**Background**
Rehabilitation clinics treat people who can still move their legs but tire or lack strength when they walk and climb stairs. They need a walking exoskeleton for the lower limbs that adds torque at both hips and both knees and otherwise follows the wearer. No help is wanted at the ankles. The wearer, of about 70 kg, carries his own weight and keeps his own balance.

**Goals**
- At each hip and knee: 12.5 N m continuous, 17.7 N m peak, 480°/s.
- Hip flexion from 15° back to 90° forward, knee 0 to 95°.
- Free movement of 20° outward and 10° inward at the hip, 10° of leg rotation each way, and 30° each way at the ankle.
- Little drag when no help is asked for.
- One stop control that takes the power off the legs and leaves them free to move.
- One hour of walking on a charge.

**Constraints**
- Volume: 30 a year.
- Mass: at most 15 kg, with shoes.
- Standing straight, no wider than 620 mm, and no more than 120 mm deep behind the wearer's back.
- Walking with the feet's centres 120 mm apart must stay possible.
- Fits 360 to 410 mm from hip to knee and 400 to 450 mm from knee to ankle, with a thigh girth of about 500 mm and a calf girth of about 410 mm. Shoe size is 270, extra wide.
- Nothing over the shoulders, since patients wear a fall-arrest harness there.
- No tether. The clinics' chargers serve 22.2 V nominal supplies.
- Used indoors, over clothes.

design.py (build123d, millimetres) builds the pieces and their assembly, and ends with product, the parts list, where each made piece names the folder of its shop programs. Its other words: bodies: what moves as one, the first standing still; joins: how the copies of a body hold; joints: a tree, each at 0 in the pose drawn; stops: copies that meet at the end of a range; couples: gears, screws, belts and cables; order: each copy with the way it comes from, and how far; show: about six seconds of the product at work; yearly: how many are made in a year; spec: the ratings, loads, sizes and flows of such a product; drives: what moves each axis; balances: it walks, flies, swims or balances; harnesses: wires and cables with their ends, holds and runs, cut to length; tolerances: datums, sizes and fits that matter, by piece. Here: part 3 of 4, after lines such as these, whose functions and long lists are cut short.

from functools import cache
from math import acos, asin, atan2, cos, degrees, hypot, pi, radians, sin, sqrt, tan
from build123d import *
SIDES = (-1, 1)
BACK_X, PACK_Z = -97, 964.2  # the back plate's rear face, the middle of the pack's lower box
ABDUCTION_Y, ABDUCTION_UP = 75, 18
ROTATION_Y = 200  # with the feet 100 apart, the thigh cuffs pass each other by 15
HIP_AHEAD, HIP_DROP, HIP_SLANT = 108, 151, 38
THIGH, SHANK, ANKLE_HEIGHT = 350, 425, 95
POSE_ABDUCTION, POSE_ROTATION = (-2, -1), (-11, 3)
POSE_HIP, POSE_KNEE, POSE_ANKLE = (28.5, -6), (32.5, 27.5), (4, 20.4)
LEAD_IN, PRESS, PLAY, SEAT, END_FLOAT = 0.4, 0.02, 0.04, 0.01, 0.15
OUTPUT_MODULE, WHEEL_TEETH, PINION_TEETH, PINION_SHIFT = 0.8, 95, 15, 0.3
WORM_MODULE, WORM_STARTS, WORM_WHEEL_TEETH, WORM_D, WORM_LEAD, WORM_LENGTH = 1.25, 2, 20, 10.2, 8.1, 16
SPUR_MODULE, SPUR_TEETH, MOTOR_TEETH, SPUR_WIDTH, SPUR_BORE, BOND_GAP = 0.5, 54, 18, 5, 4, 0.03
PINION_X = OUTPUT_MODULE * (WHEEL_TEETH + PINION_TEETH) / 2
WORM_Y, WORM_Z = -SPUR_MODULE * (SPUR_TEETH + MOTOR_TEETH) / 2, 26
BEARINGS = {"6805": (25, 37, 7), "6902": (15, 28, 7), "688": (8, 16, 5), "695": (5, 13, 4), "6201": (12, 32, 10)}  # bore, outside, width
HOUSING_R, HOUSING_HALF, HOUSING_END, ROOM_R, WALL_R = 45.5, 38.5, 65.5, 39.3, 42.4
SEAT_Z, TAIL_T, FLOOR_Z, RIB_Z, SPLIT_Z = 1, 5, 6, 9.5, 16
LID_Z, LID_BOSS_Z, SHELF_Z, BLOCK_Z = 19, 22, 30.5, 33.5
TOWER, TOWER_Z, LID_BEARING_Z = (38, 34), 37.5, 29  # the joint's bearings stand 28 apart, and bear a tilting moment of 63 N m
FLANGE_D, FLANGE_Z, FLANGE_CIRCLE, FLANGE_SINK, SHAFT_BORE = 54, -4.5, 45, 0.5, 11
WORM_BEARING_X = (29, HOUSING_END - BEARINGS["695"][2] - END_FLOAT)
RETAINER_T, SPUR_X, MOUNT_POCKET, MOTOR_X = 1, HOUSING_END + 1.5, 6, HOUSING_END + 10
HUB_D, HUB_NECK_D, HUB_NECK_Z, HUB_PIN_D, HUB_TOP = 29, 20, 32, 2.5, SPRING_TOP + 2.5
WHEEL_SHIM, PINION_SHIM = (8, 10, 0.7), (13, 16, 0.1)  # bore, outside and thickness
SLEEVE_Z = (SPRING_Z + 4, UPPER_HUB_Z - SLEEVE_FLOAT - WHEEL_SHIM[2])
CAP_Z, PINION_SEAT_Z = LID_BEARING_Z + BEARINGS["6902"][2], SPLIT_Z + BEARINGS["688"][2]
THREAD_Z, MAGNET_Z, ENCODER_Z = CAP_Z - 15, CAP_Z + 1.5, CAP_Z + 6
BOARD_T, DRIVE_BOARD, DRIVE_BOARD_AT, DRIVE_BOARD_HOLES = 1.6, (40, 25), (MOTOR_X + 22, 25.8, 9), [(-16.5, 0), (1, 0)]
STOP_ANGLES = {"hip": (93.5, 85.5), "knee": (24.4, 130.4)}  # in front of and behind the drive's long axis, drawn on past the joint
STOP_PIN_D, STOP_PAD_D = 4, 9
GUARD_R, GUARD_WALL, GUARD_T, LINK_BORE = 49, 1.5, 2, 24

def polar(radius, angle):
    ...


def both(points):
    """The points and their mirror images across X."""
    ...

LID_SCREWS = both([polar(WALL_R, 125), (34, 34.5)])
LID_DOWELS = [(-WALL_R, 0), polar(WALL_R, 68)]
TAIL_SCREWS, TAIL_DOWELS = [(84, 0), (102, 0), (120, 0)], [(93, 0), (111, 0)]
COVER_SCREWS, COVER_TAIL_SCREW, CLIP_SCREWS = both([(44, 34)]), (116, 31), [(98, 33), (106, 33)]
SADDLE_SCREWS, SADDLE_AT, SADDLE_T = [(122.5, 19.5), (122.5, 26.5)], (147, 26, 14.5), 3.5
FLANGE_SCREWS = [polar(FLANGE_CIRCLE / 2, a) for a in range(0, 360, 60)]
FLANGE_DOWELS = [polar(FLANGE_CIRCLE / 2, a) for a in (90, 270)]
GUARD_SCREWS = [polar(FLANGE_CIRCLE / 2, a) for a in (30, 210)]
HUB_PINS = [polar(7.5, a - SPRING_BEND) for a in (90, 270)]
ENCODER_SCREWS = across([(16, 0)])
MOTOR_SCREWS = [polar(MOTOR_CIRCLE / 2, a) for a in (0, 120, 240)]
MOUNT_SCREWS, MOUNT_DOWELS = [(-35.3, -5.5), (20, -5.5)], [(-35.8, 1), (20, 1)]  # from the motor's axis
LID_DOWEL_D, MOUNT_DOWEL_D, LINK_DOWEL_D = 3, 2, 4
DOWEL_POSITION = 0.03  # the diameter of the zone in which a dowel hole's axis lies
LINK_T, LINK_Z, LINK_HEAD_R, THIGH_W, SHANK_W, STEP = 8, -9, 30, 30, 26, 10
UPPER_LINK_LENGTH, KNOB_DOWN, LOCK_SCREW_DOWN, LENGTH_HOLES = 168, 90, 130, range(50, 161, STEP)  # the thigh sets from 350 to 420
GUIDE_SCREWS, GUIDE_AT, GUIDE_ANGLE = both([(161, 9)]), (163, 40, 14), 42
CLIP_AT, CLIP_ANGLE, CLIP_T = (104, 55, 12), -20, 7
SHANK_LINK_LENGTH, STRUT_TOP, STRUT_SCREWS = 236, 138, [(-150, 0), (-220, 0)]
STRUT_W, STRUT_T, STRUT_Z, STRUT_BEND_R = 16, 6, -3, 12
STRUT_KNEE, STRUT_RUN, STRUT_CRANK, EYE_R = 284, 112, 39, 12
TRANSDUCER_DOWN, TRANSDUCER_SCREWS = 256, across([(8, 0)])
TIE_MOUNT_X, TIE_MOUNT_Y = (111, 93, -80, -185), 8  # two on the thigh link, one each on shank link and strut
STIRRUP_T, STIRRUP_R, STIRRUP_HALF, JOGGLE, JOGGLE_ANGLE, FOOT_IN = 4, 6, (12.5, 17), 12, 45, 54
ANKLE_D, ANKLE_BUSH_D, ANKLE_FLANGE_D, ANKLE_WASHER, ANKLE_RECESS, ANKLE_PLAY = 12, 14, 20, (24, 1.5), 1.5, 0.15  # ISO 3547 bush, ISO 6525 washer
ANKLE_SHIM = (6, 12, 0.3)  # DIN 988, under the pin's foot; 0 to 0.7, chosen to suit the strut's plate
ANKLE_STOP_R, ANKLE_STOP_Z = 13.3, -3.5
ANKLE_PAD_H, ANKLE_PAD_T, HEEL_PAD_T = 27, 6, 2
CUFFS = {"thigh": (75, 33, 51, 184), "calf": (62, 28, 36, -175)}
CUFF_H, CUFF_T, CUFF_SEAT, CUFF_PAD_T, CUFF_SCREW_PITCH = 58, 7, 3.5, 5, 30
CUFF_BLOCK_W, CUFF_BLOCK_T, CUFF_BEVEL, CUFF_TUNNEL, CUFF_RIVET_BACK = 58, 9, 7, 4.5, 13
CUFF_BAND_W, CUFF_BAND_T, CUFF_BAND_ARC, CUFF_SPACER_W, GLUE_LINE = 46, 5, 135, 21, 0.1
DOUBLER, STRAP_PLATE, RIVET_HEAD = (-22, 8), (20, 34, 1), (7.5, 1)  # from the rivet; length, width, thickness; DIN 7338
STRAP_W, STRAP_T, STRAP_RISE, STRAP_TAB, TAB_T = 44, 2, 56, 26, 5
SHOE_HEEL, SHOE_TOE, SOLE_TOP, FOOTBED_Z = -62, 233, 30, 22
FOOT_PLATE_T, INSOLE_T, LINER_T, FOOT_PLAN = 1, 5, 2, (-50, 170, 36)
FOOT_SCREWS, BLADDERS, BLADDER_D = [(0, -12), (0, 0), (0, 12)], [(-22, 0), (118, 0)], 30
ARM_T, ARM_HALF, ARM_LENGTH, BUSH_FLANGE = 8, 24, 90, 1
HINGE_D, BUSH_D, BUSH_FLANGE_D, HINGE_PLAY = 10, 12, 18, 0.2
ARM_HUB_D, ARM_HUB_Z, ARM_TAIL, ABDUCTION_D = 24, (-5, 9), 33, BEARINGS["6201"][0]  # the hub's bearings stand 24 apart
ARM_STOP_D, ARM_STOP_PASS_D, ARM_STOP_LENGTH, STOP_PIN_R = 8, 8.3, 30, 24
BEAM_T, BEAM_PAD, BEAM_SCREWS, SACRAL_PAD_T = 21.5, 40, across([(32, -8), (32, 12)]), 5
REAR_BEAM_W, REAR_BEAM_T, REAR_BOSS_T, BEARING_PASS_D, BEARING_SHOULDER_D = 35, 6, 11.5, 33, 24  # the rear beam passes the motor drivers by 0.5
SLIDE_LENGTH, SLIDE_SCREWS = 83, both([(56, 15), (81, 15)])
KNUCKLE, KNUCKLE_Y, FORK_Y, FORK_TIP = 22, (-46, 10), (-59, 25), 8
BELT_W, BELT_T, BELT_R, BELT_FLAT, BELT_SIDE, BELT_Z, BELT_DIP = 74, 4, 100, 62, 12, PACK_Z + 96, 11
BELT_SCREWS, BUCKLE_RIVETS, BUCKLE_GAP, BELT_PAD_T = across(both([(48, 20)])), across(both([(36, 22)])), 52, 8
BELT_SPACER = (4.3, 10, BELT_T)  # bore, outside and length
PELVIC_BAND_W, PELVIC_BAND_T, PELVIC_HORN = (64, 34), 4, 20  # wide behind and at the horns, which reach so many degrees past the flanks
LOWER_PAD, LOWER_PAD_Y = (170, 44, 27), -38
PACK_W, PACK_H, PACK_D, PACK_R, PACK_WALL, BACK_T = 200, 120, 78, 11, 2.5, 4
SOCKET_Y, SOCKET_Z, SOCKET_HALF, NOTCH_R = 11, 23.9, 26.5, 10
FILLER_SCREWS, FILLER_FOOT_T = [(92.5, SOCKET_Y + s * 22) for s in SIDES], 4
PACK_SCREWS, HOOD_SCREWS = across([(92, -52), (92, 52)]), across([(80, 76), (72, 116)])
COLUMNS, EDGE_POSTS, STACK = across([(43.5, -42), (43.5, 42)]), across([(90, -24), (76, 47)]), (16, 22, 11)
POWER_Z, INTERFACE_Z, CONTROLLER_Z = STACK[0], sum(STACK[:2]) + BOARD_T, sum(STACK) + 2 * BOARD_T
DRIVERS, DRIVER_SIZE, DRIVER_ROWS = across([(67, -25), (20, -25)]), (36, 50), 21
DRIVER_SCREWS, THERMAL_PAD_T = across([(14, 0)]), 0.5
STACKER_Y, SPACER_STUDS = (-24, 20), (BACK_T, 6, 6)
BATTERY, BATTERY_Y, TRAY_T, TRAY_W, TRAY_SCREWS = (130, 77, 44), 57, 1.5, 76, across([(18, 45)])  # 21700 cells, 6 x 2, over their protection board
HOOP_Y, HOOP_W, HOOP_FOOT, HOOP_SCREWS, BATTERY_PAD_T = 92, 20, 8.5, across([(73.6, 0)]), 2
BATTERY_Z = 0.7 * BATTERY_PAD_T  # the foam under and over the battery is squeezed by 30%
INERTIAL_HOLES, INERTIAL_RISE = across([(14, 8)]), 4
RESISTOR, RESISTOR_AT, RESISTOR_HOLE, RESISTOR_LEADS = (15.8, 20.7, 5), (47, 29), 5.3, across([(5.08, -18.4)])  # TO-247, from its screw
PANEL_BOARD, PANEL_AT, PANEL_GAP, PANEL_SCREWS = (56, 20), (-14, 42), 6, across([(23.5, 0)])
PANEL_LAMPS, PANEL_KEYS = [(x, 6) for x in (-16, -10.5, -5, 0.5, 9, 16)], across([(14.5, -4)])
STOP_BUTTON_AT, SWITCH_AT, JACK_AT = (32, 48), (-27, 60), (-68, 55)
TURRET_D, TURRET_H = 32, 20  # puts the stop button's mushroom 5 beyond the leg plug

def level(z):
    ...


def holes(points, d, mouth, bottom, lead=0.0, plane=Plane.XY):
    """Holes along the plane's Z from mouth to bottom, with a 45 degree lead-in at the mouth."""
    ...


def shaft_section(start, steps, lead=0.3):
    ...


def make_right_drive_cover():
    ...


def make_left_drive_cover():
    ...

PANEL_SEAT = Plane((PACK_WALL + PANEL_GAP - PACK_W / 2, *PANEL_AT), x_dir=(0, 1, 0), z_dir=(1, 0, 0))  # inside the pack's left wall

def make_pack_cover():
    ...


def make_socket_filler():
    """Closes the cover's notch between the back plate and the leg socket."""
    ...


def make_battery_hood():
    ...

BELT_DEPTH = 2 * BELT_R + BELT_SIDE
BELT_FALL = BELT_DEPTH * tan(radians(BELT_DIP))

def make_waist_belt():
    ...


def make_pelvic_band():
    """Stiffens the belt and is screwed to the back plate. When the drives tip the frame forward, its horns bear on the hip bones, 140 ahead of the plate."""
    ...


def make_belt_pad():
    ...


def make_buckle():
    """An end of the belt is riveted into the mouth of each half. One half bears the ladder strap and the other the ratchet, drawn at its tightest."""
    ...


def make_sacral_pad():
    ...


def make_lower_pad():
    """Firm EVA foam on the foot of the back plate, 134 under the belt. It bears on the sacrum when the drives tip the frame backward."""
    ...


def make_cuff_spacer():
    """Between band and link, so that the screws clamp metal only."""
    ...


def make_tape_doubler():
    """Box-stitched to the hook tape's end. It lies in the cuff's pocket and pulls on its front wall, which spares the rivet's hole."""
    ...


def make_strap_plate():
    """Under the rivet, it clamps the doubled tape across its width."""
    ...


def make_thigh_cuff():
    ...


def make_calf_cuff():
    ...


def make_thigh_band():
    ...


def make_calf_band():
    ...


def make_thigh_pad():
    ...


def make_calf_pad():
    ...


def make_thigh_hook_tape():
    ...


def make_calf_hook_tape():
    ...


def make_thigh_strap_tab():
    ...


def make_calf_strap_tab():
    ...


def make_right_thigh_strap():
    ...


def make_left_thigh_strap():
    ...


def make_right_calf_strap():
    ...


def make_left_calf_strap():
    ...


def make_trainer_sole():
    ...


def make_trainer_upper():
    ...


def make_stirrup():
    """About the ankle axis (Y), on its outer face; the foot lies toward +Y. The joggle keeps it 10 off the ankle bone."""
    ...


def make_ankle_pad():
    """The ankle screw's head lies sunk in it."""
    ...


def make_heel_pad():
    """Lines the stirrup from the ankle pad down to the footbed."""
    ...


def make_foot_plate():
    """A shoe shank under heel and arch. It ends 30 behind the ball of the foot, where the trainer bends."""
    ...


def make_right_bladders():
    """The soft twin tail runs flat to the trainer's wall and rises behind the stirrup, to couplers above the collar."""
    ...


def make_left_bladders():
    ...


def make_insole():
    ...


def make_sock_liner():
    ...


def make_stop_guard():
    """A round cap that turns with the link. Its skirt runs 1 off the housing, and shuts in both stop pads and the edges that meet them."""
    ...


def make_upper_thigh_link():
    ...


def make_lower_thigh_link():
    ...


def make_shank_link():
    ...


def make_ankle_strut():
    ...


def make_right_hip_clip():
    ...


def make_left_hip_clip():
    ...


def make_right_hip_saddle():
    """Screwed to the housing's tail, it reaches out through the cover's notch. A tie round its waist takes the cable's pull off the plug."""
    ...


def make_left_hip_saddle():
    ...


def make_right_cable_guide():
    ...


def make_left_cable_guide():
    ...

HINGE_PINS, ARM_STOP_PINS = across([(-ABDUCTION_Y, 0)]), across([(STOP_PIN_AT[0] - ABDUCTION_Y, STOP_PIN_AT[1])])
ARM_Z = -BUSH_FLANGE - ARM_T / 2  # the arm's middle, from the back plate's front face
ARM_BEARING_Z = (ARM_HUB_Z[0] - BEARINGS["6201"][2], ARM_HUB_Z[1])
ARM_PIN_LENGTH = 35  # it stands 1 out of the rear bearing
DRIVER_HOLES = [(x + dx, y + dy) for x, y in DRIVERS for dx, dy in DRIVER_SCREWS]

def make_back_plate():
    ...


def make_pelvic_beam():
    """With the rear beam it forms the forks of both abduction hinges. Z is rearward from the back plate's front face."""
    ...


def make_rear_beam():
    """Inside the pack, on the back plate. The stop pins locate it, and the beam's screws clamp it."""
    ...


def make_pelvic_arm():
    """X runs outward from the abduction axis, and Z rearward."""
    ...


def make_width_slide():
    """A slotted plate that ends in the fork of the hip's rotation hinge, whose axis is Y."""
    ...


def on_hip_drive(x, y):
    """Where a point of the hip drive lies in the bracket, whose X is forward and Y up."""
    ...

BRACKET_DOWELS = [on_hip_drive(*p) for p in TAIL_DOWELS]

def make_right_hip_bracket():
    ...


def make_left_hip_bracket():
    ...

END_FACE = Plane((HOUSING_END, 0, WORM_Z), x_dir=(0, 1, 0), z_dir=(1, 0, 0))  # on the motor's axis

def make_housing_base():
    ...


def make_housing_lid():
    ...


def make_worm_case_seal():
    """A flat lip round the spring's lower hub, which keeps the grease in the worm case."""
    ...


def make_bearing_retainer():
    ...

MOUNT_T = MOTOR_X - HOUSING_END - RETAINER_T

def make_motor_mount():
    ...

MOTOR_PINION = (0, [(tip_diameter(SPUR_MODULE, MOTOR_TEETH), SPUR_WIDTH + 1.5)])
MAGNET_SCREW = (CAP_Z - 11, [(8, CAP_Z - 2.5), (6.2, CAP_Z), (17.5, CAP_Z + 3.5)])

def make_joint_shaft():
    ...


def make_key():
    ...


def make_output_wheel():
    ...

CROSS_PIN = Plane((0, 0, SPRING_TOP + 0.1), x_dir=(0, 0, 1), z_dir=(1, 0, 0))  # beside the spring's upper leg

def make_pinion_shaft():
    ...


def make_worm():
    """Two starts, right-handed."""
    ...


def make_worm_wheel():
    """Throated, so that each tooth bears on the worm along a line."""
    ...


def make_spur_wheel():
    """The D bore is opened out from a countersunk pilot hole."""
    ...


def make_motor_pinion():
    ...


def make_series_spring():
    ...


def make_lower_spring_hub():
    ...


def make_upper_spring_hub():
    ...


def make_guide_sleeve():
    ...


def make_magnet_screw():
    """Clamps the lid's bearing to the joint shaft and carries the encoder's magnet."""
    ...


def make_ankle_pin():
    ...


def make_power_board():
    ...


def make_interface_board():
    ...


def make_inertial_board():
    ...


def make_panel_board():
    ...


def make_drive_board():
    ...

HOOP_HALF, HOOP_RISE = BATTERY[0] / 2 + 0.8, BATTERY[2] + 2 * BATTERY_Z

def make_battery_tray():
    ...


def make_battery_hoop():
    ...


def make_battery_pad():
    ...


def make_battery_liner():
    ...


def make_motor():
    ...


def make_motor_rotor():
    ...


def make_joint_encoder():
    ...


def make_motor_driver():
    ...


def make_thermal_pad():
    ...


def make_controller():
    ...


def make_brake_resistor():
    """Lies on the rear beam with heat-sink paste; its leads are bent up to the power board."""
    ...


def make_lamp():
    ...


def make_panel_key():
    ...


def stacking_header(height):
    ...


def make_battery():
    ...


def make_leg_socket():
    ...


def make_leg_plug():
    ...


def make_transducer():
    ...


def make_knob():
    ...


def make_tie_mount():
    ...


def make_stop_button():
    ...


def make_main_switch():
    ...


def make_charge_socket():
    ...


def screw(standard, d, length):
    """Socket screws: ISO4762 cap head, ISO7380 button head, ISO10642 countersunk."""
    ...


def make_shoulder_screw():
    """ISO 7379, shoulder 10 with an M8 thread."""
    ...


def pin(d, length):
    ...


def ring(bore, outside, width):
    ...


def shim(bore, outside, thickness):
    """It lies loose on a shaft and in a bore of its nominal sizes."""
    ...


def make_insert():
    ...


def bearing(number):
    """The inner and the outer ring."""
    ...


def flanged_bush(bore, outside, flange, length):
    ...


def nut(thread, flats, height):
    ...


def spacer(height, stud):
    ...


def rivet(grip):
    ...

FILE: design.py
STRAP_GRIP = CUFF_T - RIVET_HEAD[1] + STRAP_T + STRAP_PLATE[2]


def make_strap_rivet():
    """DIN 7338, as set: a flat head at one end and a flat roll at the other."""
    across_head, height = RIVET_HEAD
    with BuildPart() as part:
        revolve(shaft_section(-STRAP_GRIP - height, [(across_head, -STRAP_GRIP), (4, 0), (across_head, height)]), Axis.Z)
        holes([(0, 0)], 2.7, height, -3, 0.5)
    return part.part



PACK = Plane((BACK_X, 0, PACK_Z), x_dir=(0, -1, 0), z_dir=(-1, 0, 0)).location
BELT = Pos(BACK_X + BACK_T, 0, BELT_Z)
BEAM = PACK * Pos(0, ABDUCTION_UP, -BACK_T)
SIDEWAYS = [Plane((0, 0, 0), x_dir=(0, s, 0), z_dir=(s, 0, 0)).location for s in SIDES]
OUTWARD = [Plane((0, 0, 0), x_dir=(0, 0, 1), z_dir=(0, s, 0)).location for s in SIDES]
ABDUCTED = [Pos(BACK_X + BACK_T - ARM_Z, s * ABDUCTION_Y, PACK_Z + ABDUCTION_UP) * Rot(s * a, 0, 0) for s, a in zip(SIDES, POSE_ABDUCTION)]
FORKS = [f * Pos(-ARM_T, s * (ROTATION_Y - ABDUCTION_Y), 0) for f, s in zip(ABDUCTED, SIDES)]
ROTATED = [f * Rot(0, 0, a) for f, a in zip(FORKS, POSE_ROTATION)]
HIPS = [f * Pos(HIP_AHEAD, s * KNUCKLE / 2, -HIP_DROP) for f, s in zip(ROTATED, SIDES)]
THIGHS = [f * Rot(0, -a, 0) for f, a in zip(HIPS, POSE_HIP)]
KNEES = [f * Pos(0, s * LINK_Z, -THIGH) for f, s in zip(THIGHS, SIDES)]
SHANKS = [f * Rot(0, a, 0) for f, a in zip(KNEES, POSE_KNEE)]
ANKLES = [f * Pos(0, s * (STRUT_Z - STRUT_CRANK - BUSH_FLANGE), -SHANK) * Rot(0, -a, 0) for f, s, a in zip(SHANKS, SIDES, POSE_ANKLE)]
FEET = [f * Pos(0, -s * FOOT_IN, -ANKLE_HEIGHT) for f, s in zip(ANKLES, SIDES)]
ARMS = [f * turn * Rot(90 + 90 * s, 0, 0) for f, turn, s in zip(ABDUCTED, SIDEWAYS, SIDES)]
STIRRUPS = [f * Rot(0, 0, 90 + 90 * s) for f, s in zip(ANKLES, SIDES)]

# The four drives: right hip, left hip, right knee, left knee
DRIVES = [f * Rot(0, -HIP_SLANT, 0) * out for f, out in zip(HIPS, OUTWARD)] + [f * out for f, out in zip(KNEES, OUTWARD)]
REAR = [-s for s in SIDES * 2]  # the side of each drive's Y that faces backward
OUTPUT_TURNS = [s * (HIP_SLANT - a) for s, a in zip(SIDES, POSE_HIP)] + [s * a for s, a in zip(SIDES, POSE_KNEE)]
OUTPUTS = [f * Rot(0, 0, a) for f, a in zip(DRIVES, OUTPUT_TURNS)]


def cuff_frames(limb, links, face):
    radius, behind, _, height = CUFFS[limb]
    return [f * Pos(-behind, s * (face - CUFF_SEAT - CUFF_T - radius), height) * Rot(90 + 90 * s, 0, 0) for f, s in zip(links, SIDES)]


THIGH_CUFFS, CALF_CUFFS = cuff_frames("thigh", KNEES, -LINK_T), cuff_frames("calf", SHANKS, LINK_Z)
# On each cuff's inner face, with Z into its wall: at the link, and at the rivet
ALL_CUFFS = [(f, *CUFFS[limb]) for limb, frames in (("thigh", THIGH_CUFFS), ("calf", CALF_CUFFS)) for f in frames]
CUFF_ROOTS = [f * Pos(behind, -radius) * Rot(90, 0, 0) for f, radius, behind, _, _ in ALL_CUFFS]
CUFF_TIPS = [f * Pos(reach - CUFF_RIVET_BACK, radius) * Rot(-90, 0, 0) for f, radius, _, reach, _ in ALL_CUFFS]

OUTPUT_RATIO, WORM_RATIO, SPUR_RATIO = -WHEEL_TEETH / PINION_TEETH, -WORM_WHEEL_TEETH / WORM_STARTS, -SPUR_TEETH / MOTOR_TEETH
PINIONS = [f * Pos(PINION_X, 0) * Rot(0, 0, a * OUTPUT_RATIO) for f, a in zip(DRIVES, OUTPUT_TURNS)]
END_FACES = [f * END_FACE.location for f in DRIVES]
WORMS = [f * Pos(WORM_Y, 0, PINION_X - HOUSING_END) * Rot(0, 0, a * OUTPUT_RATIO * WORM_RATIO) for f, a in zip(END_FACES, OUTPUT_TURNS)]
MOUNTS = [f * Pos(0, 0, RETAINER_T) for f in END_FACES]
ROTORS = [f * Pos(0, 0, MOUNT_T) * Rot(0, 0, 180 / MOTOR_TEETH + a * OUTPUT_RATIO * WORM_RATIO * SPUR_RATIO) for f, a in zip(MOUNTS, OUTPUT_TURNS)]
DRIVE_BOARDS = [f * Pos(DRIVE_BOARD_AT[0], r * DRIVE_BOARD_AT[1], DRIVE_BOARD_AT[2]) for f, r in zip(DRIVES, REAR)]
TRANSDUCERS = [f * Pos(-TRANSDUCER_DOWN, 0, STRUT_Z + STRUT_T) for f in OUTPUTS[2:]]
ANKLE_AXES = [f * Rot(90, 0, 0) for f in STIRRUPS]
INSOLES = [f * Pos(0, 0, FOOTBED_Z + FOOT_PLATE_T) for f in FEET]
SOCKETS = [PACK * Pos(-s * (PACK_W / 2 + 1), SOCKET_Y, SOCKET_Z) * Rot(0, 90 + 90 * s, 0) for s in SIDES]
FILLERS = [PACK * Pos(0, SOCKET_Y) * Rot(0, 0, 90 + 90 * s) * Pos(0, -SOCKET_Y) for s in SIDES]
HOOP = PACK * Pos(0, HOOP_Y)
INERTIAL = HOOP * Pos(0, -INERTIAL_HOLES[0][1], HOOP_RISE + INERTIAL_RISE)
PANEL = PACK * PANEL_SEAT.location
STOP_BUTTON, MAIN_SWITCH = [PACK * Pos(-PACK_W / 2 - out, *at) * Rot(0, -90, 0) for at, out in ((STOP_BUTTON_AT, TURRET_H), (SWITCH_AT, 0))]
JACK = PACK * Pos(JACK_AT[0], -PACK_H / 2, JACK_AT[1]) * Rot(90, 0, 0)
FLIP = Rot(180, 0, 0)
STOPS = [f * Pos(*polar(WALL_R, 180 + s * r * a), LINK_Z + 1) for f, r, joint in zip(DRIVES, REAR, ("hip", "hip", "knee", "knee")) for s, a in zip((1, -1), STOP_ANGLES[joint])]
TIE_MOUNTS = [f * Pos(x, 0) * face for thigh, shank, r in zip(DRIVES[2:], OUTPUTS[2:], REAR) for f, x, face in zip(
    (thigh, thigh, shank, shank), TIE_MOUNT_X, [*[Pos(0, r * TIE_MOUNT_Y, z) * FLIP for z in (-LINK_T, -LINK_T, LINK_Z)], Pos(0, 0, STRUT_Z + STRUT_T)])]


def placed(piece, frames, z=0.0, points=((0, 0),), turn=Location()):
    """A copy at each point in each frame."""
    return [f * Pos(x, y, z) * turn * piece for f in frames for x, y in points]

if __name__ == "__main__":
    rings = {number: bearing(number) for number in BEARINGS}
    insert, tail_screw, clip_screw, saddle_screw = make_insert(), screw("ISO10642", 3, 10), screw("ISO7380", 3, 12), screw("ISO7380", 3, 8)
    rotation_bush, hub_pin = flanged_bush(HINGE_D, BUSH_D, BUSH_FLANGE_D, 12), pin(HUB_PIN_D, 18)
    lamp, insole = make_lamp(), make_insole()
    assembly = Compound(children=[
        PACK * make_back_plate(),  # Back plate-1
        PACK * make_pack_cover(),  # Pack cover-1
        PACK * Pos(0, PACK_H / 2) * make_battery_hood(),  # Battery hood-1
        *placed(insert, [PACK], 0, PACK_SCREWS + HOOD_SCREWS, FLIP),  # Pack insert
        *placed(screw("ISO10642", 3, 8), [PACK], -BACK_T, PACK_SCREWS + HOOD_SCREWS, FLIP),  # Pack screw
        *placed(make_thermal_pad(), [PACK], 0, DRIVERS),  # Thermal pad
        *placed(make_motor_driver(), [PACK], THERMAL_PAD_T, DRIVERS),  # Motor driver
        *placed(screw("ISO4762", 3, 8), [PACK], THERMAL_PAD_T + 3.5, DRIVER_HOLES),  # Driver screw
        *placed(spacer(STACK[0], SPACER_STUDS[0]), [PACK], 0, COLUMNS + EDGE_POSTS),  # Lower spacer
        *placed(spacer(STACK[1], SPACER_STUDS[1]), [PACK], POWER_Z + BOARD_T, COLUMNS),  # Middle spacer
        *placed(spacer(STACK[2], SPACER_STUDS[2]), [PACK], INTERFACE_Z + BOARD_T, COLUMNS),  # Upper spacer
        PACK * Pos(0, 0, POWER_Z) * make_power_board(),  # Power board-1
        PACK * Pos(0, 0, INTERFACE_Z) * make_interface_board(),  # Interface board-1
        PACK * Pos(0, 0, CONTROLLER_Z) * make_controller(),  # Controller-1
        PACK * Pos(0, STACKER_Y[0], POWER_Z + BOARD_T) * stacking_header(STACK[1]),  # Long header-1
        PACK * Pos(0, STACKER_Y[1], INTERFACE_Z + BOARD_T) * stacking_header(STACK[2]),  # Short header-1
        *placed(screw("ISO4762", 3, 6), [PACK], POWER_Z + BOARD_T, EDGE_POSTS),  # Board screw
        *placed(screw("ISO4762", 3, 6), [PACK], CONTROLLER_Z + BOARD_T, COLUMNS),  # Board screw
        *placed(screw("ISO4762", 3, 6), [PANEL], BOARD_T, PANEL_SCREWS),  # Board screw
        *placed(screw("ISO7380", 3, 5), [INERTIAL], BOARD_T, INERTIAL_HOLES),  # Inertial screw
        PACK * Pos(*RESISTOR_AT, REAR_BEAM_T) * make_brake_resistor(),  # Brake resistor-1
        PACK * Pos(*RESISTOR_AT, REAR_BEAM_T + RESISTOR[2]) * screw("ISO4762", 3, 10),  # Resistor screw-1
        PANEL * make_panel_board(),  # Panel board-1
        *placed(insert, [PANEL], 0, PANEL_SCREWS),  # Panel insert
        *placed(lamp, [PANEL], -4, PANEL_LAMPS[:-1], FLIP),  # Green lamp
        *placed(lamp, [PANEL], -4, PANEL_LAMPS[-1:], FLIP),  # Red lamp
        *placed(make_panel_key(), [PANEL], 0, PANEL_KEYS, FLIP),  # Panel key
        *placed(make_leg_socket(), SOCKETS),  # Leg socket
        *placed(make_leg_plug(), SOCKETS),  # Leg plug
        *placed(make_socket_filler(), FILLERS),  # Socket filler
        *placed(screw("ISO4762", 3, 8), FILLERS, FILLER_FOOT_T, FILLER_SCREWS),  # Filler screw
        PACK * make_battery_tray(),  # Battery tray-1
        *placed(screw("ISO7380", 3, 5), [PACK], TRAY_T, TRAY_SCREWS),  # Tray screw
        PACK * Pos(0, BATTERY_Y + BATTERY[1] / 2) * make_battery_liner(),  # Battery liner-1
        PACK * Pos(0, BATTERY_Y, BATTERY_Z) * make_battery(),  # Battery-1
        HOOP * Pos(0, 0, BATTERY[2] + BATTERY_Z) * make_battery_pad(),  # Battery pad-1
        HOOP * make_battery_hoop(),  # Battery hoop-1
        *placed(screw("ISO7380", 3, 5), [HOOP], TRAY_T, HOOP_SCREWS),  # Hoop screw
        *placed(ring(3, 4.2, INERTIAL_RISE), [INERTIAL], -INERTIAL_RISE, INERTIAL_HOLES),  # Clinch standoff
        INERTIAL * make_inertial_board(),  # Inertial board-1
        STOP_BUTTON * make_stop_button(),  # Stop button-1
        STOP_BUTTON * Pos(0, 0, -PACK_WALL) * FLIP * nut(16, 19, 3),  # Button nut-1
        MAIN_SWITCH * make_main_switch(),  # Main switch-1
        MAIN_SWITCH * nut(6, 10, 3),  # Switch nut-1
        JACK * make_charge_socket(),  # Charge socket-1
        JACK * Pos(0, 0, -PACK_WALL) * FLIP * nut(8, 13, 4),  # Socket nut-1
        BELT * make_waist_belt(),  # Waist belt-1
        BELT * make_pelvic_band(),  # Pelvic band-1
        BELT * make_belt_pad(),  # Belt pad-1
        BELT * Pos(BELT_DEPTH, 0, -BELT_FALL) * make_buckle(),  # Buckle-1
        *placed(rivet(BELT_T + 7), [BELT * Pos(BELT_DEPTH, 0, -BELT_FALL) * Plane.YZ.location], 5, BUCKLE_RIVETS),  # Buckle rivet
        *placed(ring(*BELT_SPACER), [BELT * Plane.YZ.location], 0, BELT_SCREWS),  # Belt spacer
        *placed(screw("ISO10642", 4, 12), [BELT * Plane.YZ.location], BELT_T + PELVIC_BAND_T, BELT_SCREWS),  # Belt screw
        BEAM * make_pelvic_beam(),  # Pelvic beam-1
        BEAM * Pos(0, 0, -BEAM_T) * FLIP * make_sacral_pad(),  # Sacral pad-1
        PACK * Pos(0, LOWER_PAD_Y, -BACK_T) * FLIP * make_lower_pad(),  # Lower pad-1
        BEAM * Pos(0, 0, BACK_T) * make_rear_beam(),  # Rear beam-1
        *placed(screw("ISO4762", 5, 25), [BEAM], BACK_T + REAR_BEAM_T, BEAM_SCREWS),  # Beam screw
        *placed(pin(ABDUCTION_D, ARM_PIN_LENGTH), ARMS, ARM_BEARING_Z[0]),  # Abduction pin
        *placed(pin(ARM_STOP_D, ARM_STOP_LENGTH), [BEAM], -BEAM_T, ARM_STOP_PINS),  # Abduction stop
        *placed(make_pelvic_arm(), ARMS),  # Pelvic arm
        *[f * Pos(0, 0, z) * rings["6201"][0] for f in ARMS for z in ARM_BEARING_Z],  # Abduction bearing inner
        *[f * Pos(0, 0, z) * rings["6201"][1] for f in ARMS for z in ARM_BEARING_Z],  # Abduction bearing outer
        *placed(make_width_slide(), [f * turn for f, turn in zip(FORKS, SIDEWAYS)]),  # Width slide
        *placed(screw("ISO7380", 5, 16), ARMS, 1.5 * ARM_T, SLIDE_SCREWS),  # Slide screw
        *placed(make_shoulder_screw(), FORKS, FORK_Y[0], turn=FLIP),  # Shoulder screw
        *[f * end * rotation_bush for f in ROTATED for end in (Pos(0, 0, KNUCKLE_Y[0]), Pos(0, 0, KNUCKLE_Y[1]) * FLIP)],  # Rotation bush
        ROTATED[0] * Rot(90, 0, 0) * make_right_hip_bracket(),  # Right hip bracket-1
        ROTATED[1] * Rot(90, 0, 0) * make_left_hip_bracket(),  # Left hip bracket-1
        *placed(make_housing_base(), DRIVES),  # Housing base
        *placed(make_housing_lid(), DRIVES),  # Housing lid
        *placed(pin(LID_DOWEL_D, 10), DRIVES, LID_Z - 10, LID_DOWELS),  # Lid dowel
        *placed(screw("ISO7380", 3, 10), DRIVES, LID_Z, LID_SCREWS),  # Lid screw
        *placed(rings["6805"][0], OUTPUTS, SEAT_Z),  # Output bearing inner
        *placed(rings["6805"][1], DRIVES, SEAT_Z),  # Output bearing outer
        *placed(rings["6902"][0], OUTPUTS, LID_BEARING_Z),  # Lid bearing inner
        *placed(rings["6902"][1], DRIVES, LID_BEARING_Z),  # Lid bearing outer
        *[f * Pos(0, 0, z) * rings["688"][0] for f in PINIONS for z in (SEAT_Z, SPLIT_Z)],  # Pinion bearing inner
        *[f * Pos(0, 0, z) * rings["688"][1] for f in PINIONS for z in (SEAT_Z, SPLIT_Z)],  # Pinion bearing outer
        *placed(shim(*PINION_SHIM), DRIVES, SEAT_Z - END_FLOAT, [(PINION_X, 0)]),  # Pinion shim
        *[f * Pos(0, 0, x - PINION_X) * rings["695"][0] for f in WORMS for x in WORM_BEARING_X],  # Worm bearing inner
        *[f * Pos(0, 0, x - PINION_X) * rings["695"][1] for f in WORMS for x in WORM_BEARING_X],  # Worm bearing outer
        *placed(make_joint_shaft(), OUTPUTS),  # Joint shaft
        *placed(make_key(), OUTPUTS),  # Key
        *placed(make_output_wheel(), OUTPUTS),  # Output wheel
        *placed(make_magnet_screw(), OUTPUTS),  # Magnet screw
        *placed(pin(6, 2.5), OUTPUTS, MAGNET_Z),  # Encoder magnet
        *placed(make_joint_encoder(), DRIVES, ENCODER_Z),  # Joint encoder
        *placed(screw("ISO4762", 2, 6), DRIVES, ENCODER_Z + BOARD_T, ENCODER_SCREWS),  # Encoder screw
        *placed(make_pinion_shaft(), PINIONS),  # Pinion shaft
        *placed(make_worm_wheel(), PINIONS, WORM_Z),  # Worm wheel
        *placed(make_lower_spring_hub(), PINIONS),  # Lower spring hub
        *placed(make_worm_case_seal(), DRIVES, BLOCK_Z, [(PINION_X, 0)]),  # Worm case seal
        *placed(hub_pin, PINIONS, SLEEVE_Z[0] - 14.5, HUB_PINS),  # Hub pin
        *placed(make_guide_sleeve(), PINIONS),  # Guide sleeve
        *placed(shim(*WHEEL_SHIM), PINIONS, SLEEVE_Z[1]),  # Wheel shim
        *placed(make_series_spring(), PINIONS),  # Series spring
        *placed(make_upper_spring_hub(), PINIONS),  # Upper spring hub
        *placed(pin(HUB_PIN_D, 20), [f * CROSS_PIN.location for f in PINIONS], -10),  # Cross pin
        *placed(make_worm(), WORMS),  # Worm
        *placed(make_spur_wheel(), WORMS, SPUR_X - PINION_X),  # Spur wheel
        *placed(make_bearing_retainer(), END_FACES),  # Bearing retainer
        *placed(make_motor_mount(), MOUNTS),  # Motor mount
        *placed(pin(MOUNT_DOWEL_D, 10), END_FACES, -4.5, MOUNT_DOWELS),  # Mount dowel
        *placed(screw("ISO4762", 3, 16), MOUNTS, MOUNT_T, MOUNT_SCREWS),  # Mount screw
        *placed(make_motor(), MOUNTS, MOUNT_T),  # Motor
        *placed(make_motor_rotor(), ROTORS),  # Motor rotor
        *placed(make_motor_pinion(), ROTORS, SPUR_X - MOTOR_X + MOTOR_PINION[1][0][1], turn=FLIP),  # Motor pinion
        *placed(screw("ISO10642", 2.5, 6), MOUNTS, MOUNT_POCKET, MOTOR_SCREWS, FLIP),  # Motor screw
        *placed(make_drive_board(), DRIVE_BOARDS),  # Drive board
        *placed(screw("ISO4762", 2.5, 6), DRIVE_BOARDS, BOARD_T, DRIVE_BOARD_HOLES),  # Drive board screw
        *placed(pin(STOP_PIN_D, 20), STOPS),  # Stop pin
        *placed(ring(STOP_PIN_D, STOP_PAD_D, -LINK_Z - 1), STOPS),  # Stop pad
        *placed(pin(LINK_DOWEL_D, 8), OUTPUTS, LINK_Z + 0.3, FLANGE_DOWELS),  # Flange dowel
        *placed(screw("ISO10642", 4, 8), OUTPUTS, LINK_Z + FLANGE_SINK, FLANGE_SCREWS, FLIP),  # Flange screw
        *placed(make_stop_guard(), OUTPUTS),  # Stop guard
        *placed(screw("ISO10642", 2.5, 6), OUTPUTS, LINK_Z - GUARD_T, GUARD_SCREWS, FLIP),  # Guard screw
        *placed(pin(LINK_DOWEL_D, 14), DRIVES, -6, TAIL_DOWELS),  # Link dowel
        *placed(screw("ISO10642", 5, 16), DRIVES, -LINK_T, TAIL_SCREWS, FLIP),  # Link screw
        *placed(make_right_drive_cover(), DRIVES[::2]),  # Right drive cover
        *placed(make_left_drive_cover(), DRIVES[1::2]),  # Left drive cover
        *[f * Pos(at) * FLIP * insert for f, r in zip(DRIVES, REAR) for at in [*[(x, y, LID_Z) for x, y in COVER_SCREWS], (COVER_TAIL_SCREW[0], -r * COVER_TAIL_SCREW[1], TAIL_T)]],  # Cover insert
        *placed(screw("ISO10642", 3, 25), DRIVES, 0, COVER_SCREWS, FLIP),  # Long cover screw
        *[f * Pos(COVER_TAIL_SCREW[0], -r * COVER_TAIL_SCREW[1]) * FLIP * tail_screw for f, r in zip(DRIVES, REAR)],  # Short cover screw
        DRIVES[0] * make_right_hip_clip(),  # Right hip clip-1
        DRIVES[1] * make_left_hip_clip(),  # Left hip clip-1
        *[f * Pos(x, r * y, -CLIP_T) * FLIP * clip_screw for f, r in zip(DRIVES[:2], REAR) for x, y in CLIP_SCREWS],  # Clip screw
        DRIVES[0] * make_right_hip_saddle(),  # Right hip saddle-1
        DRIVES[1] * make_left_hip_saddle(),  # Left hip saddle-1
        *[f * Pos(x, r * y, TAIL_T + SADDLE_T) * saddle_screw for f, r in zip(DRIVES[:2], REAR) for x, y in SADDLE_SCREWS],  # Saddle screw
        *placed(make_upper_thigh_link(), OUTPUTS[:2]),  # Upper thigh link
        *placed(make_lower_thigh_link(), DRIVES[2:]),  # Lower thigh link
        *placed(make_knob(), OUTPUTS[:2], LINK_Z + LINK_T, [(-KNOB_DOWN, 0)]),  # Length knob
        *placed(screw("ISO4762", 5, 16), OUTPUTS[:2], LINK_Z + LINK_T, [(-LOCK_SCREW_DOWN, 0)]),  # Length screw
        DRIVES[2] * make_right_cable_guide(),  # Right cable guide-1
        DRIVES[3] * make_left_cable_guide(),  # Left cable guide-1
        *placed(clip_screw, DRIVES[2:], CLIP_T, GUIDE_SCREWS),  # Guide screw
        *placed(make_tie_mount(), TIE_MOUNTS),  # Tie mount
        *placed(make_shank_link(), OUTPUTS[2:]),  # Shank link
        *placed(make_ankle_strut(), OUTPUTS[2:]),  # Ankle strut
        *placed(ring(5.3, 10, 1), OUTPUTS[2:], STRUT_Z + STRUT_T, STRUT_SCREWS),  # Strut washer
        *placed(screw("ISO7380", 5, 12), OUTPUTS[2:], STRUT_Z + STRUT_T + 1, STRUT_SCREWS),  # Strut screw
        *placed(make_transducer(), TRANSDUCERS),  # Pressure transducer
        *placed(screw("ISO7380", 3, 14), TRANSDUCERS, 9, TRANSDUCER_SCREWS),  # Transducer screw
        *placed(make_thigh_cuff(), THIGH_CUFFS),  # Thigh cuff
        *placed(make_calf_cuff(), CALF_CUFFS),  # Calf cuff
        *placed(make_thigh_pad(), THIGH_CUFFS),  # Thigh pad
        *placed(make_calf_pad(), CALF_CUFFS),  # Calf pad
        *placed(make_thigh_hook_tape(), THIGH_CUFFS),  # Thigh hook tape
        *placed(make_calf_hook_tape(), CALF_CUFFS),  # Calf hook tape
        THIGH_CUFFS[0] * make_right_thigh_strap(),  # Right thigh strap-1
        THIGH_CUFFS[1] * make_left_thigh_strap(),  # Left thigh strap-1
        CALF_CUFFS[0] * make_right_calf_strap(),  # Right calf strap-1
        CALF_CUFFS[1] * make_left_calf_strap(),  # Left calf strap-1
        *placed(make_thigh_strap_tab(), THIGH_CUFFS),  # Thigh strap tab
        *placed(make_calf_strap_tab(), CALF_CUFFS),  # Calf strap tab
        *placed(make_thigh_band(), THIGH_CUFFS),  # Thigh band
        *placed(make_calf_band(), CALF_CUFFS),  # Calf band
        *placed(make_cuff_spacer(), CUFF_ROOTS, CUFF_BAND_T),  # Cuff spacer
        *placed(screw("ISO10642", 5, 16), CUFF_ROOTS, 0, both([(0, CUFF_SCREW_PITCH / 2)]), FLIP),  # Cuff screw
        *placed(make_tape_doubler(), CUFF_TIPS),  # Tape doubler
        *placed(make_strap_plate(), CUFF_TIPS, -STRAP_T - STRAP_PLATE[2]),  # Strap plate
        *placed(make_strap_rivet(), CUFF_TIPS, CUFF_T - RIVET_HEAD[1]),  # Strap rivet
        *placed(flanged_bush(ANKLE_D, ANKLE_BUSH_D, ANKLE_FLANGE_D, STRUT_T + BUSH_FLANGE), ANKLE_AXES, BUSH_FLANGE),  # Ankle bush
        *placed(ring(ANKLE_D + ANKLE_PLAY, *ANKLE_WASHER), ANKLE_AXES, BUSH_FLANGE + STRUT_T),  # Ankle washer
        *placed(pin(STOP_PIN_D, 10), OUTPUTS[2:], STRUT_Z - STRUT_CRANK - BUSH_FLANGE + ANKLE_STOP_Z, [(ANKLE_STOP_R - SHANK, 0)]),  # Ankle stop
        *placed(shim(*ANKLE_SHIM), ANKLE_AXES, -ANKLE_RECESS),  # Ankle shim
        *placed(make_ankle_pin(), ANKLE_AXES),  # Ankle pin
        *placed(screw("ISO7380", 6, 12), ANKLE_AXES, -STIRRUP_T, turn=FLIP),  # Ankle screw
        *placed(make_stirrup(), STIRRUPS),  # Stirrup
        *placed(make_ankle_pad(), ANKLE_AXES, -STIRRUP_T - ANKLE_PAD_T),  # Ankle pad
        *placed(make_heel_pad(), STIRRUPS),  # Heel pad
        *placed(make_foot_plate(), FEET, FOOTBED_Z),  # Foot plate
        *placed(screw("ISO7380", 3, 5), INSOLES, 0, FOOT_SCREWS),  # Foot screw
        *[f * Pos(0, 0, INSOLE_T * (s > 0)) * Rot(90 + 90 * s, 0, 0) * insole for f, s in zip(INSOLES, SIDES)],  # Insole
        INSOLES[0] * make_right_bladders(),  # Right bladders-1
        INSOLES[1] * make_left_bladders(),  # Left bladders-1
        *placed(make_sock_liner(), INSOLES, INSOLE_T),  # Sock liner
        *placed(make_trainer_sole(), FEET),  # Trainer sole
        *placed(make_trainer_upper(), FEET),  # Trainer upper
    ])


# ---- Pieces

def made(name, material, finish, **more):
    return {name: {"folder": name.lower().replace(" ", "_"), "material": material, "finish": finish, **more}}


def bought(name, what, finish=None, **more):
    return {name: {"bought": what, **({"finish": finish} if finish else {}), **more}}


def thread(male, d, pitch, z0, z1, at=(0, 0)):
    return {"male": male, "d": d, "pitch": pitch, "from": [*at, z0], "to": [*at, z1]}


HANDS = ("Right", "Left")
WHITE, DARK, BLACK, CLOTH = "#f1f0e6 paint", "#26262c paint", "#1c1c20 anodised aluminium", "#232326 fabric"
AL6061, AL7075, AL5052, GEAR_STEEL = "aluminium 6061-T6", "aluminium 7075-T6", "aluminium 5052-H32", "alloy steel 42CrMo4"
MOTOR = "brushless motor 24 V 200 W, four poles, 30 x 64, 93 mNm at 16600 rpm, with Hall sensors and incremental encoder"
TRAINER = "trainer with two hook-and-loop straps, size 270, extra wide for orthoses"
# Screws in metal go in with medium threadlocker, but for those that set length and width
# Dowels are m6, pressed into H7 holes with a drop of retaining compound; both are drawn at their nominal size
STANDARD = {
    "Pack insert": "INSERT M3x4", "Cover insert": "INSERT M3x4", "Panel insert": "INSERT M3x4", "Clinch standoff": "STANDOFF M3x4",
    "Inertial screw": "ISO7380 M3x5", "Resistor screw": "ISO4762 M3x10", "Guard screw": "ISO10642 M2.5x6",
    "Pack screw": "ISO10642 M3x8", "Driver screw": "ISO4762 M3x8", "Board screw": "ISO4762 M3x6", "Tray screw": "ISO7380 M3x5", "Hoop screw": "ISO7380 M3x5",
    "Belt screw": "ISO10642 M4x12", "Beam screw": "ISO4762 M5x25", "Lid screw": "ISO7380 M3x10", "Encoder screw": "ISO4762 M2x6",
    "Mount screw": "ISO4762 M3x16", "Motor screw": "ISO10642 M2.5x6", "Drive board screw": "ISO4762 M2.5x6", "Flange screw": "ISO10642 M4x8",
    "Link screw": "ISO10642 M5x16", "Long cover screw": "ISO10642 M3x25", "Short cover screw": "ISO10642 M3x10", "Clip screw": "ISO7380 M3x12",
    "Guide screw": "ISO7380 M3x12", "Transducer screw": "ISO7380 M3x14",
    "Cuff screw": "ISO10642 M5x16", "Ankle screw": "ISO7380 M6x12", "Foot screw": "ISO7380 M3x5", "Switch nut": "ISO4035 M6x0.75", "Socket nut": "ISO4035 M8x1",
    "Filler screw": "ISO4762 M3x8", "Saddle screw": "ISO7380 M3x8", "Ankle stop": "ISO2338 4x10", "Abduction pin": "ISO2338 12x35", "Lid dowel": "ISO2338 3x10", "Hub pin": "ISO2338 2.5x18",
    "Mount dowel": "ISO2338 2x10", "Flange dowel": "ISO2338 4x8", "Link dowel": "ISO2338 4x14",
    "Strut washer": "ISO7089 M5", "Buckle rivet": "RIVET 4x11", "Encoder magnet": "MAGNET 6x2.5", "Charge socket": "JACK 5.5x2.1",
    **{f"{name} bearing {part}": f"BEARING {number}" for name, number in zip(("Output", "Lid", "Pinion", "Worm", "Abduction"), BEARINGS) for part in ("inner", "outer")},
}
PIECES = [
    *[made(name, "PA12", WHITE) for name in ("Pack cover", "Battery hood", "Thigh cuff", "Calf cuff", "Right drive cover", "Left drive cover", "Right hip clip", "Left hip clip")],
    *[made(f"{hand} {piece}", "PA12", "black plastic") for hand in HANDS for piece in ("cable guide", "hip saddle")],
    *[made(name, "PA12", "black plastic") for name in ("Socket filler", "Stop guard")],
    *[made(name, AL6061, BLACK) for name in ("Back plate", "Housing base", "Housing lid", "Motor mount", "Pelvic beam", "Pelvic band")],
    made("Thigh band", AL7075, "aluminium"),
    *[made(name, AL6061, "aluminium") for name in ("Calf band", "Cuff spacer")],
    *[made(name, AL7075, BLACK) for name in ("Rear beam", "Pelvic arm", "Width slide", "Right hip bracket", "Left hip bracket", "Upper thigh link", "Lower thigh link")],
    made("Shank link", AL7075, "aluminium"),
    *[made(name, AL5052, "aluminium") for name in ("Battery tray", "Battery hoop")],
    *[made(name, GEAR_STEEL, "steel") for name in ("Output wheel", "Pinion shaft", "Spur wheel", "Motor pinion", "Lower spring hub", "Upper spring hub")],
    made("Joint shaft", "stainless steel 303", "stainless steel", threads=[thread(False, 8, 1.25, CAP_Z - 0.2, THREAD_Z)]),
    made("Magnet screw", "brass C360", "brass", threads=[thread(True, 8, 1.25, CAP_Z - 2.5, MAGNET_SCREW[0])]),
    made("Ankle pin", "stainless steel 303", "stainless steel"),
    made("Worm case seal", "rubber", "black rubber"),  # nitrile
    made("Guide sleeve", "acetal (POM)", "white plastic"),
    made("Series spring", "spring steel", "steel"),
    *[made(name, "stainless spring steel 301", "stainless steel") for name in ("Bearing retainer", "Foot plate", "Strap plate")],
    made("Ankle strut", GEAR_STEEL, DARK),
    made("Stirrup", "structural steel S355", DARK),
    *[made(name, "fabric", CLOTH) for name in ("Waist belt", "Sock liner", "Tape doubler", "Right thigh strap", "Left thigh strap", "Right calf strap", "Left calf strap")],
    *[made(f"{limb} {piece}", "fabric", CLOTH) for limb in ("Thigh", "Calf") for piece in ("hook tape", "strap tab")],
    *[made(name, "foam", "#1a1a1c foam") for name in ("Belt pad", "Sacral pad", "Lower pad", "Thigh pad", "Calf pad", "Ankle pad", "Heel pad", "Battery pad", "Battery liner", "Insole")],
    *[made(f"{name} board", "FR4", "green plastic") for name in ("Power", "Interface", "Inertial", "Panel", "Drive")],
    *[bought(name, what) for name, what in STANDARD.items()],
    *[bought(name, what, "zinc steel") for name, what in (("Slide screw", "ISO7380 M5x16"), ("Length screw", "ISO4762 M5x16"), ("Strut screw", "ISO7380 M5x12"))],
    *[bought(f"{colour} lamp", "LED 3", f"{colour.lower()} plastic") for colour in ("Green", "Red")],
    bought("Panel key", "tactile key 6 x 6 x 9.5, 12 V 50 mA", "black plastic", material="PA6", grams=0.4),
    bought("Brake resistor", "thick-film power resistor TO-247, 6.8 ohm, insulated back, rated 100 W on a heat sink", "black plastic", material="PBT", grams=4),
    bought("Strap rivet", "flat-head semi-tubular rivet DIN 7338 B 4 x 12", "zinc steel", material="steel", grams=1.4, set=True),
    bought("Motor", MOTOR, "black paint", material="steel", grams=250, threads=[thread(False, 2.5, 0.45, 0, 4.5, at) for at in MOTOR_SCREWS]),
    bought("Motor rotor", MOTOR, "steel", material="steel", grams=65),

    # A gear maker's matched set. The worm case holds 3 cm3 of polyglycol gear grease, and the spur teeth are brushed with it
    bought("Worm", "worm shaft of a matched 10:1 set, centres 18, module 1.25, two starts, 4 mm D end, case-hardened to 60 HRC and ground", "steel", material="case-hardening steel 16MnCr5", grams=16),
    bought("Worm wheel", "throated bronze wheel of a matched 10:1 set, centres 18, 20 teeth, bore 8 H7, two pin holes", "bronze", material="phosphor bronze", grams=30),
    bought("Joint encoder", "absolute magnetic encoder module, 14 bit, SSI with a temperature word, 5 V", "green plastic", material="FR4", grams=4),
    bought("Motor driver", "plug-in brushless servo driver 24 V, 16 A peak, 8 A continuous", "dark grey paint", material="aluminium", grams=45),
    bought("Thermal pad", "thermal pad 36 x 50 x 0.5", "grey rubber", material="silicone", grams=2),
    bought("Controller", "single-board real-time controller with FPGA, 9 to 30 V 6 W", "green plastic", material="FR4", grams=150),
    bought("Long header", "board stacking header 2 x 20, pitch 2.54, 22 high", "black plastic", material="brass", grams=7),
    bought("Short header", "board stacking header 2 x 20, pitch 2.54, 11 high", "black plastic", material="brass", grams=5),
    bought("Battery", "high-drain lithium-ion battery 6S2P 22.2 V 8 Ah 178 Wh, of twelve 21700 cells for 35 A each, with protection board 30 A (60 A for 10 s), balancer and thermistor",
           "blue plastic", material="PVC", grams=880),
    bought("Leg socket", "D-sub 25 socket, right-angle, turned contacts 7.5 A", "#5560b0 plastic", material="PBT", grams=16),
    bought("Leg plug", "D-sub 25 plug with metallised hood, screen clamp and locking screws, turned contacts 7.5 A", "black plastic", material="ABS", grams=24),
    bought("Stop button", "emergency stop button, latching, normally closed, 30 V 2 A", "red plastic", material="PA6", grams=18, threads=[thread(True, 16, 1, 0, -9)]),
    bought("Button nut", "panel nut M16x1", "steel", material="brass", grams=3, threads=[thread(False, 16, 1, 0, 3)]),
    bought("Main switch", "miniature toggle switch 30 V 3 A, bush M6x0.75", "steel", material="brass", grams=5, threads=[thread(True, 6, 0.75, 6, -2.5)]),
    *[bought(f"{name} spacer", f"hexagon spacer M3 x {height}, male and female", "brass", material="brass", grams=round(height / 5),
             threads=[thread(True, 3, 0.5, 0, -stud), thread(False, 3, 0.5, height, height - 7)]) for name, height, stud in zip(("Lower", "Middle", "Upper"), STACK, SPACER_STUDS)],
    bought("Buckle", "ratchet buckle with ladder strap, for a 75 mm belt", "black plastic", material="acetal (POM)", grams=75),
    bought("Belt spacer", "round spacer 4.3 x 10 x 4", "aluminium", material="aluminium", grams=0.7),
    bought("Stop pin", "hardened dowel pin ISO 8734 4 m6 x 20", "steel", material="bearing steel 100Cr6", grams=2),
    bought("Abduction stop", "hardened dowel pin ISO 8734 8 m6 x 30", "steel", material="bearing steel 100Cr6", grams=12),
    bought("Rotation bush", "flanged polymer plain bearing 10 x 12 x 12", "dark grey plastic", material="acetal (POM)", grams=1),
    bought("Ankle bush", "steel-backed PTFE flanged plain bearing ISO 3547, 12 x 14 x 7", "steel", material="steel", grams=3),
    bought("Ankle washer", "steel-backed PTFE thrust washer ISO 6525, 12 x 24 x 1.5", "steel", material="steel", grams=4),
    *[bought(f"{name} shim", "{} {} x {} x {}".format(what, *size), "steel", material="steel", grams=grams) for name, what, size, grams in (
        ("Wheel", "precision shim ring", WHEEL_SHIM, 0.1), ("Pinion", "precision shim ring", PINION_SHIM, 0.05), ("Ankle", "shim ring DIN 988", ANKLE_SHIM, 0.2))],
    bought("Shoulder screw", "shoulder screw ISO 7379 10 x 70, M8", "stainless steel", material="stainless steel 304", grams=58, threads=[thread(True, 8, 1.25, -70, -83)]),
    bought("Cross pin", "spring pin ISO 8752 2.5 x 20", "blackened steel", material="spring steel", grams=0.5),
    bought("Key", "parallel key DIN 6885 AB 6 x 6 x 7", "steel", material="steel C45", grams=2),
    bought("Stop pad", "urethane bumper sleeve 9 x 8, push fit on a pin of 4", "black rubber", material="TPU", grams=1),
    bought("Length knob", "star knob 32 with a stud M5 x 15", "black plastic", material="PA6", grams=14, threads=[thread(True, 5, 0.8, 0, -15)]),
    bought("Tie mount", "adhesive cable tie mount 10 x 10", "black plastic", material="ABS", grams=1),
    bought("Pressure transducer", "twin pressure transducer 0 to 100 kPa, 5 V", "black plastic", material="PBT", grams=8),
    # The maker coils the bladders from bought tube, and pares the trainer's insole for the footbed
    *[bought(f"{hand} bladders", f"pair of coiled silicone air bladders with a flat twin tail, {hand.lower()}", "#5560b0 plastic", material="silicone", grams=9) for hand in HANDS],
    bought("Trainer sole", TRAINER, "#f4f4f4 plastic", material="rubber", grams=260),
    bought("Trainer upper", TRAINER, "#202024 leather", material="leather", grams=120),
]


def dowel_holes(points, plane):
    """A pair of holes that is reamed in one set-up, and gauged on every piece."""
    return [{"at": list(plane.from_local_coords(at)), "size": "H7", "position": DOWEL_POSITION} for at in points]


def drawing(face, bores, z, features):
    """The datums are the face on which the piece seats, and the one or two bores that place it."""
    return {"datums": [list(face), *[[x, y, z] for x, y in bores]], "features": features}


SHAFT_AXES = [(0, 0), (PINION_X, 0)]
TOLERANCES = {
    "Housing base": drawing((0, WALL_R, SPLIT_Z), SHAFT_AXES, SEAT_Z + 2, dowel_holes(LID_DOWELS, level(SPLIT_Z - 2)) + dowel_holes(TAIL_DOWELS, level(2))),
    "Housing lid": drawing((0, WALL_R, SPLIT_Z), SHAFT_AXES, SPLIT_Z + 2, dowel_holes(LID_DOWELS, level(SPLIT_Z + 2)) + dowel_holes(MOUNT_DOWELS, END_FACE.offset(-2))),
    "Motor mount": drawing((MOUNT_DOWELS[1][0], -2, 0), [(0, 0), MOUNT_DOWELS[0]], MOUNT_T - 2, dowel_holes(MOUNT_DOWELS, level(2))),
    "Joint shaft": {"features": dowel_holes(FLANGE_DOWELS, level(FLANGE_Z + 2))},
    **{name: drawing((LINK_BORE / 2 + 4, 0, FLANGE_Z), [(0, 0)], FLANGE_Z + 2, dowel_holes(FLANGE_DOWELS, level(FLANGE_Z - 2))) for name in ("Upper thigh link", "Shank link")},
    "Lower thigh link": drawing((TAIL_SCREWS[1][0], THIGH_W / 3, 0), TAIL_DOWELS, -2, dowel_holes(TAIL_DOWELS, level(-2))),
    **{f"{hand} hip bracket": drawing((*on_hip_drive(TAIL_SCREWS[1][0], THIGH_W / 3), -side * KNUCKLE / 2), BRACKET_DOWELS, -side * (KNUCKLE / 2 - 2),
                                      dowel_holes(BRACKET_DOWELS, level(-side * (KNUCKLE / 2 - 2)))) for hand, side in zip(HANDS, SIDES)},
    "Pelvic beam": {"features": dowel_holes(ARM_STOP_PINS, level(2 - BEAM_T))},
    "Rear beam": {"features": dowel_holes(ARM_STOP_PINS, level(2))},
}


# ---- Bodies, joints and order of assembly

def point(frame, *at):
    return list((frame * Pos(*at)).position)


def way(frame, *vector):
    return list((frame * Pos(*vector)).position - frame.position)


def copies(name, count, k=0):
    """The kth set of so many copies of a piece."""
    return [f"{name}-{k * count + i + 1}" for i in range(count)]


def put(what, frame, vector, travel, **more):
    return {"put": [what] if isinstance(what, str) else what, "from": way(frame, *vector), "travel": travel, **more}


def group(name, first, *steps):
    return {"group": name, "steps": [{"put": [first]}, *steps]}


def hinge(name, on, moves, frame, axis, span=None, pose=0, at=(0, 0, 0), **more):
    limits = {"range": [limit - pose for limit in span]} if span else {}
    return {"name": name, "type": "hinge", "on": on, "moves": moves, "at": point(frame, *at), "axis": way(frame, *axis), **limits, **more}


def join(pieces, to, how):
    joins.extend([piece, to, how] for piece in ([pieces] if isinstance(pieces, str) else pieces))


# The motor's 93 mNm x 190 is 17.7 N m, 12.5 after friction. The drivers allow 13 A for a second, which gives the peak after friction;
# the controller holds it to 90 degrees of the spring's twist, and lowers it when the joint encoder reports a hot drive.
RATED_TORQUE, PEAK_TORQUE, JOINT_SPEED = 12.5, 17.7, 480
OUT, IN, ALONG = (0, 0, 1), (0, 0, -1), (1, 0, 0)
bodies = {"pelvis": ["Back plate-1"], **{f"{hand.lower()} {link}": [] for hand in HANDS for link in ("pelvic arm", "hip bracket", "thigh", "shank", "foot")}}
joins, joints, stops, couples, drives, order = [], [], [], [], [], []
DRIVE_NAMES = [f"{hand.lower()} {joint}" for joint in ("hip", "knee") for hand in HANDS]
COVERS = [f"{hand} drive cover-{n}" for n in (1, 2) for hand in HANDS]
